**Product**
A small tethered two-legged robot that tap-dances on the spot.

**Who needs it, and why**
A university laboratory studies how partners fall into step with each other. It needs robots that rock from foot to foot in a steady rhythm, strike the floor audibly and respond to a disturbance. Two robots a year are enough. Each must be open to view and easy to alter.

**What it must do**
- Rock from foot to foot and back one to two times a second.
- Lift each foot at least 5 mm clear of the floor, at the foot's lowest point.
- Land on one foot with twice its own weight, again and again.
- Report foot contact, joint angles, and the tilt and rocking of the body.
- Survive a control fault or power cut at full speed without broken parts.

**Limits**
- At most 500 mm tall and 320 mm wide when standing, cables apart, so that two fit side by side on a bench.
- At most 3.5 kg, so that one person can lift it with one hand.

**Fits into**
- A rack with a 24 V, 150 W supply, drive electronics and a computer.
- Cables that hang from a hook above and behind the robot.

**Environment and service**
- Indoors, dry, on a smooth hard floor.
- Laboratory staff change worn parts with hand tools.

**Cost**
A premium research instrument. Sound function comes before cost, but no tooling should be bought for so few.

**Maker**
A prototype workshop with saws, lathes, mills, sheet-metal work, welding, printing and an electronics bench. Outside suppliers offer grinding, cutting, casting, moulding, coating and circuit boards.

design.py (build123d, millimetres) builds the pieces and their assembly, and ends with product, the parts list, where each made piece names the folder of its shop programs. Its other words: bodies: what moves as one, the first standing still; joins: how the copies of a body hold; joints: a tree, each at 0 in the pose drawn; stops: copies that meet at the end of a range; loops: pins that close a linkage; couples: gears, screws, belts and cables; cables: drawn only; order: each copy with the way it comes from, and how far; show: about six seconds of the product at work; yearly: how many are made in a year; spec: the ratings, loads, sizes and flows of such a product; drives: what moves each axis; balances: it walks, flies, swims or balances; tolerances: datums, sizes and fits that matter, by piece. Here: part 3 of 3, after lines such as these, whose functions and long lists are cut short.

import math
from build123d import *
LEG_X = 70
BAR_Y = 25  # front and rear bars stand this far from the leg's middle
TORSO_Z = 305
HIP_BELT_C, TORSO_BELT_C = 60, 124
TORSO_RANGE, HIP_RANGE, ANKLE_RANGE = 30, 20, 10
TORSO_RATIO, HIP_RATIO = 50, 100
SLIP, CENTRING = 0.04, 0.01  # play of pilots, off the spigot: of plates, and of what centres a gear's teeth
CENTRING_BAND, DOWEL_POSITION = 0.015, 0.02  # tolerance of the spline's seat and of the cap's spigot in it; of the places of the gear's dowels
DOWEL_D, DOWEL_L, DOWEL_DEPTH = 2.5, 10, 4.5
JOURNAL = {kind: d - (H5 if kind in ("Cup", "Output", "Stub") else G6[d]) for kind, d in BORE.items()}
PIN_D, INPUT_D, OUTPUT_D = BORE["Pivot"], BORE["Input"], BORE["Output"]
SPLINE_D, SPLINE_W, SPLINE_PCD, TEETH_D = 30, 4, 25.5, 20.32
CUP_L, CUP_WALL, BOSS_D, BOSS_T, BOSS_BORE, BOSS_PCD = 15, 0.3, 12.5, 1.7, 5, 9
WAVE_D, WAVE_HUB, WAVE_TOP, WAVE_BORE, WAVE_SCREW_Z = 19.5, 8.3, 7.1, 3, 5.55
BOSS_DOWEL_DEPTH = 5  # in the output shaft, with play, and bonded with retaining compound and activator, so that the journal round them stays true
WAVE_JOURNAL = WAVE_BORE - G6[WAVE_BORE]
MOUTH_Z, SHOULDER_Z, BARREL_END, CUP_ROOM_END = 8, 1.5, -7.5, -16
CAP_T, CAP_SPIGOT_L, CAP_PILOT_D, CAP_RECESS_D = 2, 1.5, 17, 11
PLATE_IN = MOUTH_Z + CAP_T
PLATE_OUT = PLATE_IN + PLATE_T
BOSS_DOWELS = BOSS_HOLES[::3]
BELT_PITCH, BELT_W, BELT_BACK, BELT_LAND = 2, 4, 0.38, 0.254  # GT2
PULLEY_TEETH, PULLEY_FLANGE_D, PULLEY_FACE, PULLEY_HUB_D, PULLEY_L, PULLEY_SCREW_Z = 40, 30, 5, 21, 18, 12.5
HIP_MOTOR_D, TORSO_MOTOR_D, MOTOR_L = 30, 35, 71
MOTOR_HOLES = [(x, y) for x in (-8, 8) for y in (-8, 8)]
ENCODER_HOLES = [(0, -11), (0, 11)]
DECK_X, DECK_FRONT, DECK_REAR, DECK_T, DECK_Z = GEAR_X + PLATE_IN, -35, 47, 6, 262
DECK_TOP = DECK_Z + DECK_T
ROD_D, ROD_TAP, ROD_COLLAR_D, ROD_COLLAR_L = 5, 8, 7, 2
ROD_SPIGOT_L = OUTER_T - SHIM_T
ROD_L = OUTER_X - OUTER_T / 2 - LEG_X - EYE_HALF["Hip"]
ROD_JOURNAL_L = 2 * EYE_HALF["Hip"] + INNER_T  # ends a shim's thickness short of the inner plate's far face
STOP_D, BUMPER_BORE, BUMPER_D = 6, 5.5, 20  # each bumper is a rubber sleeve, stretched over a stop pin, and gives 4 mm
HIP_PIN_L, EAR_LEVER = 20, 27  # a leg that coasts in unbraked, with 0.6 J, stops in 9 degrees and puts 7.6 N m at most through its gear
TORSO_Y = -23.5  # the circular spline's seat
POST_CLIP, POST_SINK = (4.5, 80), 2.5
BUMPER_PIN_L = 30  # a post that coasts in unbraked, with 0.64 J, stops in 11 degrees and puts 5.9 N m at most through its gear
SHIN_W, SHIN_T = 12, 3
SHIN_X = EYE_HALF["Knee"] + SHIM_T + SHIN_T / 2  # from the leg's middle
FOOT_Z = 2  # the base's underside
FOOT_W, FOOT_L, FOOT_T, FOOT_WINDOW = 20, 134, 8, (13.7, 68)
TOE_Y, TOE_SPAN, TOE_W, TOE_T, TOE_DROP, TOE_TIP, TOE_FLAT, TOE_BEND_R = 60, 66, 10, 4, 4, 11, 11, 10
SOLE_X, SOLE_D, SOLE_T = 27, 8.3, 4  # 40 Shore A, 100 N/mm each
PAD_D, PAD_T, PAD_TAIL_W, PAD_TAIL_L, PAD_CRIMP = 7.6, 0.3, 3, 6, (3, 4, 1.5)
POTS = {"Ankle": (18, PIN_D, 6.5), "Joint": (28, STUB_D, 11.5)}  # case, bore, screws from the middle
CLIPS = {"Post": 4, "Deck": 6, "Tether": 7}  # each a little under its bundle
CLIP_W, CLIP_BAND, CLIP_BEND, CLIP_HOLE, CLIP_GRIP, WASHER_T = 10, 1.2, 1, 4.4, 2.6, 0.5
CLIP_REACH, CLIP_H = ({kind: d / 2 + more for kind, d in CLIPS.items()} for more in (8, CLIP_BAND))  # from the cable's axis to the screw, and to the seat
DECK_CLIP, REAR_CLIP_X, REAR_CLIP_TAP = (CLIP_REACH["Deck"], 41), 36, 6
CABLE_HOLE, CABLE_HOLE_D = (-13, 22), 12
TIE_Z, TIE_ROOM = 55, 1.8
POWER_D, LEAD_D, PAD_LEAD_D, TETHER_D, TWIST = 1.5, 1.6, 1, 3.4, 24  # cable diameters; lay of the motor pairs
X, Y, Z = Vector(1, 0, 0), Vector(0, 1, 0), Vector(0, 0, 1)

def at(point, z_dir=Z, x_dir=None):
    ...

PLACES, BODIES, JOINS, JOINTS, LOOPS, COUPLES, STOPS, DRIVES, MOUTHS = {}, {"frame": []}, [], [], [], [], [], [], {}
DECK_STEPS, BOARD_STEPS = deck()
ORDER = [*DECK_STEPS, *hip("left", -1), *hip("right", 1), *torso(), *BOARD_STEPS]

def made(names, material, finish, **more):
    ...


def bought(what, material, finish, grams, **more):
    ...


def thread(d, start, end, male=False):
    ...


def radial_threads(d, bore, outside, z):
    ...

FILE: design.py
def drive_pieces(size, motor_name, stator_grams, rotor_grams, ratio, torque, centres):
    reducer = f"strain wave reducer, cup component set 8, {ratio} to 1, {torque} N m"
    faces = [thread(2.5, (x, y, 0), (x, y, -5.5)) for x, y in MOTOR_HOLES] + [thread(2, (x, y, -MOTOR_L), (x, y, 5.5 - MOTOR_L)) for x, y in ENCODER_HOLES]
    length = 2 * centres + PULLEY_TEETH * BELT_PITCH
    return {f"{size} motor stator": bought(motor_name, "steel", "black paint", stator_grams, threads=faces),
            f"{size} motor rotor": bought(motor_name, "steel", "bright steel", rotor_grams),
            f"{size} circular spline": bought(reducer, "cast iron", "grey steel", 13),
            f"{size} flexspline": bought(reducer, "alloy steel", "bright steel", 5.1, flexible=True),
            f"{size} wave generator": bought(reducer, "bearing steel", "bright steel", 7.8, threads=radial_threads(2, WAVE_BORE, WAVE_HUB, WAVE_SCREW_Z)),
            f"{size} belt": bought(f"timing belt round-tooth 2 mm, {BELT_W} wide, endless, {length} long, {length // BELT_PITCH} teeth", "rubber", "black rubber", length / 200, flexible=True)}


def bearing_pieces(kind, name, grams):
    return {f"{kind} bearing {ring} ring": bought(name, "bearing steel 100Cr6", "bright steel", round(grams * share, 2)) for ring, share in (("outer", 0.75), ("inner", 0.25))}


ENCODER = "optical encoder 500 lines, 5 V, for a 4 mm shaft"
ANKLE_POT, JOINT_POT = (f"hollow-shaft potentiometer {d} mm, 10k linear, D bore {bore:.0f}" for d, bore, _ in POTS.values())


def run(body, *points):
    """Way points on one body, each (x, y, z) or ((x, y, z), direction)."""
    return [(body, Vector(p[0]), Vector(p[1])) if len(p) == 2 else (body, Vector(p), None) for p in map(tuple, points)]


def leaving(name):
    return [MOUTHS[name]]


def entering(name):
    body, point, way = MOUTHS[name]
    return [(body, point, -way)]


def headed(path):
    """Gives each free way point the direction that halves its corner."""
    def between(k):
        return sum(((path[j + 1][1] - path[j][1]).normalized() for j in (k - 1, k) if 0 <= j < len(path) - 1), Vector()).normalized()
    return [(body, point, way or between(k)) for k, (body, point, way) in enumerate(path)]


def cable(d, finish, path):
    return {"d": d, "finish": finish, "through": [[body, [round(v, 2) for v in point], [round(v, 3) for v in way]] for body, point, way in headed(path)]}


def twisted_pair(path):
    """A red and a black wire, laid round the path; they run side by side where they cross a joint."""
    path, spots = headed(path), []
    for (body, a, way_a), (next_body, b, way_b) in zip(path, path[1:]):
        span = Edge.make_bezier(a, a + way_a * (b - a).length / 3, b - way_b * (b - a).length / 3, b)
        count = max(round(span.length / (TWIST / 4)), 1) if body == next_body else 1
        spots += [(body, span @ (k / count), span % (k / count)) for k in range(count)]
    spots, across, wires = spots + path[-1:], X + Y, ([], [])
    for k, (body, point, way) in enumerate(spots):
        across = way.cross(across).normalized()
        for wire, side in zip(wires, (1, -1)):
            wire.append((body, point + across * side * POWER_D / 2, way + way.cross(across) * side * math.pi * POWER_D / TWIST if 0 < k < len(spots) - 1 else way))
    return [cable(POWER_D, finish, wire) for finish, wire in zip((RED, DARK), wires)]


def through_clip(body, centre, way, angle, r):
    """Two way points, at the mouths of a P-clip."""
    point = (at(centre, way) * Rot(0, 0, angle) * Pos(r, 0, 0)).position
    return run(body, (point - way * CLIP_W / 2, way), (point + way * CLIP_W / 2, way))


def foot_leads(side, s, loop_points):
    """From the junction board to the shin's tie, then to the ankle's potentiometer and to one force pad of each bar; a link over the base joins the other in parallel."""
    x, foot_body, leads = s * LEG_X, f"{side} foot", []
    crimp_w, crimp_l, crimp_h = PAD_CRIMP
    tail, height, reach = TOE_Y - PAD_TAIL_L - crimp_l, SOLE_T + crimp_h / 2, SOLE_X - crimp_w / 2
    ends = [run(foot_body, (x - 12, -42, 33), (x - 16, -47, 23)) + entering(f"{side} ankle"),
            run(foot_body, (x - 14, -40, 32), (x - 17, -36, 18), (x - 24, -40, 8), ((x - SOLE_X, -tail, height), -Y)),
            run(foot_body, (x - 15, -38, 31), (x - 17, -30, 13), (x - 14, -10, 8), (x - 14, 25, 8), (x - 23, 39, 6), ((x - SOLE_X, tail, height), Y))]
    for d, shift, end in zip((LEAD_D, PAD_LEAD_D, PAD_LEAD_D), (0, -1.4, 1.4), ends):
        body, mouth, way = MOUTHS[f"junction {side} foot"]
        face = s * (LEG_X - SHIN_X + (SHIN_T + TIE_ROOM) / 2)
        shin = run(f"{side} front shin", (s * (LEG_X - 14), shift - 9, 88), (s * (LEG_X - 5), shift - 13, 79),
                   ((face, shift - BAR_Y, TIE_Z + 4), -Z), ((face, shift - BAR_Y, TIE_Z - 3), -Z), (x - 3, shift - 34, 42))
        leads.append(cable(d, RED, run(body, (mouth + X * shift, way), *[Vector(p) + X * shift for p in loop_points]) + shin + end))
    for y in (-tail - crimp_l / 2, tail + crimp_l / 2):
        over = [((x + way * FOOT_W / 2, y, FOOT_Z + FOOT_T + PAD_LEAD_D), X) for way in (-1, 1)]
        leads.append(cable(PAD_LEAD_D, DARK, run(foot_body, ((x - reach, y, height), X), *over, ((x + reach, y, height), X))))
    return leads


RED, DARK, ORANGE, CREAM, GREY = "#b01820 plastic", "#40100c plastic", "#c8581c plastic", "#dcd0b8 plastic", "#606068 plastic"
DECK_EYE = (DECK_CLIP[0] - CLIP_REACH["Deck"], DECK_CLIP[1], DECK_TOP + CLIP_H["Deck"])
REAR_EYE = (REAR_CLIP_X + CLIP_REACH["Tether"], DECK_REAR + CLIP_H["Tether"], DECK_Z + DECK_T / 2)
POST_EYE = (POST_CLIP[0] - CLIP_REACH["Post"], TORSO_Y - PLATE_IN + CLIP_H["Post"], TORSO_Z + POST_CLIP[1])
HOLE_X, HOLE_Y = CABLE_HOLE

# Supplies, amplifiers, computer and stop button stand in a rack at the tether's far end, and are left out.
# 24 V, 6.3 A, from a fused 150 W supply, through the relay that the latching stop button and a watchdog open, to three current amplifiers:
#   torso motor  - 4 A peak, or 5 N m on a blocked post, folded back to 2.6 A (3.3 N m) when the encoder stands still; twisted pair 0.5 mm2, keyed 7 A plug on the motor
#   hip motors   - 2.7 A peak each, twisted pairs 0.5 mm2, keyed 7 A plugs on the motors
#   comparators on the three joint potentiometers drop the relay 1 degree past a joint's range, whatever the computer does, so no drive pushes into a bumper
#   as the relay drops, in 5 ms, its back contacts close each motor over 1.2 ohms (6.4 A at most): from full speed a hip halts by 26 degrees and the post by 41
# 5 V, 0.3 A, from the computer's interface, not cut by the stop button, through the tether to the junction board:
#   three encoders (A, B)                                     - own leads to the junction board, grey tether cable, counter inputs
#   two accelerometers, the gyro, the torso's potentiometer   - own leads, first cream tether cable, analogue inputs
#   hip and ankle potentiometers, four pairs of force pads    - own leads, second cream tether cable, analogue inputs
# The amplifiers switch, so all three peaks together draw under 6 A. There are no brakes or fans: without power, straight legs stand and bent ones sink slowly onto their bumpers.
# The tether hangs from a point above and behind the robot, and passes the swinging encoder with 8 mm or more to spare.
CABLES = [
    *twisted_pair(run("frame", (-50, 62, 535), (-43, 62, 475), (-28, 62, 430), (-14, 63, 370), (-5, 64, 300), (-2, 58, 279)) + through_clip("frame", DECK_EYE, -Y, 210, 1.4)
                  + run("frame", (-12, 30, 279), (-21, 33, 298), (-22, 31, 317), (-32, 22, 325), (-47, 13, 317), (-53, 6, 299), (-53, 20, 281), (-50, 45, 280), (-46, 59, 290)) + entering("left hip motor")),
    *twisted_pair(run("frame", (-36, 62, 535), (-23, 62, 475), (-17, 62, 435), (-8, 63, 370), (1, 64, 300), (2, 58, 279)) + through_clip("frame", DECK_EYE, -Y, 330, 1.4)
                  + run("frame", (12, 30, 281), (21, 33, 299), (23, 31, 317), (35, 25, 324), (58, 27, 321), (71, 16, 318), (72, 6, 299), (66, 20, 281), (54, 45, 280), (47, 59, 290)) + entering("right hip motor")),
    *twisted_pair(run("frame", (-32, 64, 535), (-20, 64, 475), (-13, 64, 435), (-5, 66, 370), (-2, 68, 300), (0, 60, 280)) + through_clip("frame", DECK_EYE, -Y, 90, 1.4)
                  + run("frame", (8, 23, 277), (21, 14, 286), (24, 4, 310)) + run("torso", (12, -4, 345), (-4, -22, 366)) + through_clip("torso", POST_EYE, Z, 0, 0.4)
                  + run("torso", (-5, -20, 400), (-1, 2, 396), (0, 24, 390)) + entering("torso motor")),
    cable(TETHER_D, GREY, run("frame", (57, 86, 535), (49, 79, 445), (45, 70, 370), (45, 58, 310)) + through_clip("frame", REAR_EYE, -Z, 180, 1.8)
          + run("frame", (38, 46, 225), (22, 22, 180), (15, 8, 130), (5, 0, 112), (-4, -10, 132), (-13, -20, 172), (-27, -25, 200)) + entering("tether encoders")),
    cable(TETHER_D, CREAM, run("frame", (61, 84, 535), (53, 77, 445), (49, 68, 370), (48, 55, 310)) + through_clip("frame", REAR_EYE, -Z, 300, 1.8)
          + run("frame", (42, 40, 228), (27, 10, 185), (15, -10, 150), (0, -22, 130), (-13, -26, 145), (-15, -27, 180)) + entering("tether inertial")),
    cable(TETHER_D, CREAM, run("frame", (65, 87, 535), (57, 80, 445), (54, 71, 370), (52, 59, 310)) + through_clip("frame", REAR_EYE, -Z, 60, 1.8)
          + run("frame", (45, 48, 225), (30, 22, 180), (21, -4, 164), (17, -24, 185)) + entering("tether legs")),
    cable(LEAD_D, GREY, leaving("left hip encoder") + run("frame", (-29, 56, 290), (-27, 55, 262), (-22, 38, 252), (-20, 10, 251)) + entering("junction left hip encoder")),
    cable(LEAD_D, "#701418 plastic", leaving("right hip encoder") + run("frame", (36, 60, 298), (70, 62, 275), (102, 54, 232), (108, 20, 212), (98, -28, 207), (70, -56, 213), (44, -38, 212), (24, -4, 226), (16, -4, 246))
          + entering("junction right hip encoder")),
    cable(LEAD_D, GREY, leaving("torso encoder") + run("torso", (-1, 43, 394), (-6, 22, 393), (-8, 0, 399), (-9, -19, 401)) + through_clip("torso", POST_EYE, -Z, 0, 1.2)
          + run("torso", (-12, -18, 362)) + run("frame", (-24, 0, 318), (-20, 16, 286), ((HOLE_X - 1, HOLE_Y, DECK_TOP), -Z), ((HOLE_X - 1, HOLE_Y, DECK_Z - 3), -Z), (-9, 10, 251)) + entering("junction torso encoder")),
    cable(LEAD_D, ORANGE, leaving("torso angle") + run("torso", ((15, 29, 314), Y), (12, 34, 307))
          + run("frame", (2, 34, 292), (-9, 25, 280), ((HOLE_X + 1, HOLE_Y, DECK_TOP), -Z), ((HOLE_X + 1, HOLE_Y, DECK_Z - 4), -Z), (-6, 10, 245)) + entering("junction torso angle")),
    *[cable(LEAD_D, ORANGE, leaving(f"{side} hip angle") + run("frame", *points) + entering(f"junction {side} hip angle"))
      for side, points in (("left", [(-47, 10, 226), (-24, 4, 238)]), ("right", [(48, 40, 226), (36, 34, 232), (20, 8, 241)]))],
    cable(LEAD_D, ORANGE, leaving("left tilt") + run("frame", (-86, -54, 280), (-83, -47, 255), (-73, -51, 218), (-60, -48, 198), (-47, -16, 212), (-28, -2, 228), (-16, -6, 234)) + entering("junction left tilt")),
    cable(LEAD_D, "#a04838 plastic", leaving("right tilt") + run("frame", (93, -54, 285), (80, -49, 272), (68, -44, 250), (61, -44, 222), (48, -42, 213), (38, -41, 224)) + entering("junction right tilt")),
    cable(LEAD_D, ORANGE, leaving("gyro") + run("frame", (2, -79, 229), (12, -66, 220), (28, -32, 210), (26, -8, 216), (17, -5, 231)) + entering("junction gyro")),
    *foot_leads("left", -1, [(-5, -5, 228), (-21, -8, 200), (-28, -2, 145), (-35, 0, 105), (-50, -2, 88)]),
    *foot_leads("right", 1, [(25, -40, 225), (26, -31, 195), (34, -10, 157), (52, -2, 128)]),
]


def dance_step(side, lean):
    """The post swings over the other leg; this foot is drawn up and strikes the floor again."""
    return [{"move": {"torso roll": lean, f"{side} hip": HIP_RANGE}, "seconds": 0.7}, {"move": {f"{side} ankle roll": math.copysign(ANKLE_RANGE / 2, lean)}, "seconds": 0.2},
            {"move": {f"{side} ankle roll": 0}, "seconds": 0.2}, {"move": {f"{side} hip": 0}, "seconds": 0.25}]


product = {
    "name": "Tap-dancing biped robot",
    "yearly": 2,
    "pieces": {
        **made(["Deck", "Outer hip plate", "Inner hip plate", "Motor plate", "Post", "Front upright", "Rear upright", "Pedestal block", "Gear housing", "Gear cap",
                "Rear thigh", "Front thigh", "Shin bar", "Upper coupler", "Lower coupler", "Upper link", "Lower link", "Ankle beam", "Foot base", "Foot lug", "Foot bar",
                "Sensor bracket", "Board hanger", "Eye shim", "Knee spacer", "Hip spacer"], "aluminium 6061-T6", "aluminium"),
        **made(["Output shaft", "Input shaft", "Short pivot pin", "Middle pivot pin", "Long pivot pin", "Hinge pin", "Sensor pin", "Heel pin"], "stainless steel 303", "stainless steel"),
        **made(["Hip rod"], "stainless steel 303", "stainless steel",
               threads=[thread(3, (0, 0, -ROD_JOURNAL_L), (0, 0, ROD_TAP - ROD_JOURNAL_L)), thread(3, (0, 0, ROD_L + ROD_SPIGOT_L), (0, 0, ROD_L + ROD_SPIGOT_L - ROD_TAP))]),
        **made(["Clamp ring"], "stainless spring steel 301", "stainless steel"),
        **made(["Potentiometer arm"], "aluminium 5052-H32", "aluminium"),
        **made(["Sole"], "rubber NR", "black rubber"),
        **made(["Tilt board", "Gyro board"], "FR4", "#58b878 plastic"),
        **made(["Junction board"], "FR4", "#5a3818 plastic"),
        **drive_pieces("Hip", "brushed DC motor 30 x 71, ironless, 24 V 60 W, 85 mN m, 8000 rpm", 215, 45, HIP_RATIO, 2.4, HIP_BELT_C),
        **drive_pieces("Torso", "brushed DC motor 35 x 71, ironless, 24 V 90 W, 100 mN m, 7000 rpm", 280, 60, TORSO_RATIO, 1.8, TORSO_BELT_C),
        "Encoder base": bought(ENCODER, "aluminium", "aluminium", 5),
        "Encoder cover": bought(ENCODER, "PBT-GF30", "black plastic", 8),
        "Encoder disc": bought(ENCODER, "stainless steel", "stainless steel", 1.5),
        "Pulley": bought("timing pulley GT2, 40 teeth, 4 mm belt, bore 4", "aluminium 6061", "aluminium", 19, threads=radial_threads(3, INPUT_D, PULLEY_HUB_D, PULLEY_SCREW_Z)),
        **bearing_pieces("Pivot", "flanged ball bearing F693ZZ 3 x 8 x 4", 0.9),
        **bearing_pieces("Knee", "flanged ball bearing F623ZZ 3 x 10 x 4", 1.8),
        **bearing_pieces("Hip", "flanged ball bearing F695ZZ 5 x 13 x 4", 2.7),
        **bearing_pieces("Input", "flanged ball bearing F684ZZ 4 x 9 x 4", 1.1),
        **bearing_pieces("Output", "flanged ball bearing F6800ZZ 10 x 19 x 5", 6.1),
        **bearing_pieces("Cup", "ball bearing 6702ZZ 15 x 21 x 4", 3.6),

        **bearing_pieces("Stub", "ball bearing MR148ZZ 8 x 14 x 4", 2.2),
        **bearing_pieces("Trunnion", "ball bearing 6702ZZ 15 x 21 x 4", 3.6),
        "Ankle potentiometer case": bought(ANKLE_POT, "aluminium", "aluminium", 5),
        "Ankle potentiometer rotor": bought(ANKLE_POT, "acetal (POM)", "black plastic", 0.3),
        "Joint potentiometer case": bought(JOINT_POT, "aluminium", "aluminium", 10),
        "Joint potentiometer rotor": bought(JOINT_POT, "acetal (POM)", "black plastic", 0.6),
        "Cable tie": bought("cable tie 2.5 x 100, nylon, 80 N", "PA6", "white plastic", 0.15, flexible=True),
        "Force pad": bought("force-sensing resistor film, 7.6 round, self-adhesive, 100 N", "PET", "dark grey plastic", 0.2),
        "Bumper": bought("rubber tube 5.5 x 20, NBR 70, cut 24 long", "rubber NBR", "dark grey rubber", 8.6),
        "Hip bumper": bought("rubber tube 5.5 x 20, NBR 70, cut 15 long", "rubber NBR", "dark grey rubber", 5.4),
        "Cable bush": bought("nylon snap bush for a 12 mm hole, bore 10, 6 mm panel", "PA6", "black plastic", 0.35),
        **{f"{kind} clip": bought(f"nylon P-clip {d} mm, 10 wide, M4, black", "PA6", "black plastic", round(0.35 + d / 20, 2), flexible=True) for kind, d in CLIPS.items()},
        "Lead socket": bought("keyed board header, 5 ways, 1.25 mm pitch, 1 A", "PA6", "#e8dcb0 plastic", 0.15),
        "Lead plug": bought("keyed crimp plug, 5 ways, 1.25 mm pitch, 1 A", "PA6", "#d8a030 plastic", 0.15),
        "Tether socket": bought("keyed side-entry board header, 8 ways, 1.5 mm pitch, 1 A", "PA6", "white plastic", 0.35),
        "Tether plug": bought("keyed crimp plug, 8 ways, 1.5 mm pitch, 1 A", "PA6", "white plastic", 0.35),
        "Power plug": bought("keyed crimp plug, 2 ways, 3 mm pitch, 7 A", "PA6", "black plastic", 0.5),
        "Pivot spacer": bought("aluminium round spacer M3 x 3, plain, outside 6", "aluminium", "aluminium", 0.16),
        "Pulley spacer": bought("aluminium round spacer M4 x 8, plain, outside 6", "aluminium", "aluminium", 0.31),
        "Board spacer": bought("round spacer M2 x 3, bore 2.2, outside 4, nylon", "PA6", "white plastic", 0.03),
        "Pivot shim": bought("shim ring 3 x 6 x 0.5, steel, DIN 988", "steel", "bright steel", 0.08),
        "Hinge shim": bought("shim ring 3 x 6 x 1, steel, DIN 988", "steel", "bright steel", 0.16),
        "Hip shim": bought("shim ring 5 x 8 x 0.5, steel", "steel", "bright steel", 0.12),
        "Input shim": bought("shim ring 4 x 6 x 0.5, steel", "steel", "bright steel", 0.06),
        "Output shim": bought("shim ring 10 x 13 x 0.5, steel", "steel", "bright steel", 0.21),
        "E-clip": {"bought": "DIN6799 2.3", "finish": "stainless steel"},
        "Key": bought("parallel key DIN6885 A 3 x 3 x 10, steel C45", "steel C45", "bright steel", 0.66),
        "Motor screw M2.5x8": bought("hexagon screw M2.5 x 8 with captive washer, ISO 10644", "stainless steel", "stainless steel", 0.66,
                                     threads=[thread(2.5, (0, 0, 0), (0, 0, WASHER_T - 8), True)]),
        "Lock nut M3": {"bought": "ISO10511 M3", "finish": "stainless steel"},
        "Rod washer": bought("large or penny washer ISO7093 M3, 9 x 0.8, zinc steel", "mild steel", "zinc steel", 0.35),
        "Washer M3": {"bought": "ISO7089 M3", "finish": "stainless steel"},
        **{name: bought(f"hardened dowel pin {d} m6 x {length}, steel, ISO 8734", "hardened steel, 60 HRC", "ground steel", grams) for name, d, length, grams in (
            ("Frame dowel", DOWEL_D, DOWEL_L, 0.39), ("Gear dowel", DOWEL_D, DOWEL_L, 0.39), ("Hip stop pin", STOP_D, HIP_PIN_L, 4.44), ("Torso stop pin", STOP_D, BUMPER_PIN_L, 6.66))},
        # Gear and clamp screws are of class 12.9. Every screw that goes into metal, set screws too, is locked with medium compound, which no join here names
        **{name: {"bought": f"{standard} {name.split()[-1]}", "finish": finish} for start, standard, finish in (
            ("Set screw", "ISO4026", "stainless steel"), ("Screw", "ISO4762", "stainless steel"), ("Gear screw", "ISO4762", "black steel"), ("Clamp screw", "ISO4762", "black steel"))
           for name in PLACES if name.startswith(start)},
    },
    # The fits that centre a wave generator in its circular spline; JS6 on the input shaft's journals, as drawn, is ISO g6
    "tolerances": {
        "Gear housing": {"features": [{"at": [SPLINE_D / 2, 0, SPLINE_W / 2], "size": [0, CENTRING_BAND]}]},
        "Gear cap": {"features": [{"at": [(SPLINE_D - CENTRING) / 2, 0, MOUTH_Z - CAP_SPIGOT_L / 2], "size": [round(CENTRING - CENTRING_BAND, 3), CENTRING]}]},
        "Input shaft": {"features": [{"at": [-d / 2, 0, z], "size": "JS6"} for d, z in ((WAVE_JOURNAL, SPLINE_W / 2), (JOURNAL["Input"], PLATE_OUT))]},
        "Output shaft": {"features": [{"at": [x, y, -CUP_L - BOSS_DOWEL_DEPTH / 2], "size": "H7", "position": DOWEL_POSITION} for x, y in BOSS_DOWELS]}},
    "bodies": BODIES,
    "joins": JOINS,
    "joints": JOINTS,  # the legs' free hinges don't turn all round: their loops tie them to the hip, the knees over +-40 degrees and the elbows from 115 to 105
    "loops": LOOPS,
    "couples": COUPLES,
    "stops": STOPS,  # hips and torso meet their bumpers only beyond the controller's range, at 27 and 42 degrees
    # One leg bent 20 degrees asks 2 N m of its hip. At 4 A the torso's motor reverses its own rotor and pulleys (0.029 kg m2 at the joint)
    # and the post (0.0063) at 165 rad/s2; the post takes 1 N m of that, and tips the body with 2.6 N m where 2 lift a foot
    "drives": DRIVES,
    "balances": True,
    "cables": CABLES,
    "order": ORDER,
    "show": [*(dance_step("right", TORSO_RANGE) + dance_step("left", -TORSO_RANGE)) * 2, {"move": {"torso roll": 0}, "seconds": 0.6}],
    "spec": {"size": [280, None, 450], "volts": 24, "watts": 150,
             "loads": [{"on": "Foot base-1", "newtons": 56, "way": [0, 0, 1]},  # a landing at twice its weight
                       {"joint": "left hip", "newton_metres": 2.4}, {"joint": "torso roll", "newton_metres": 1.8}],
             "grams": 2850},
}
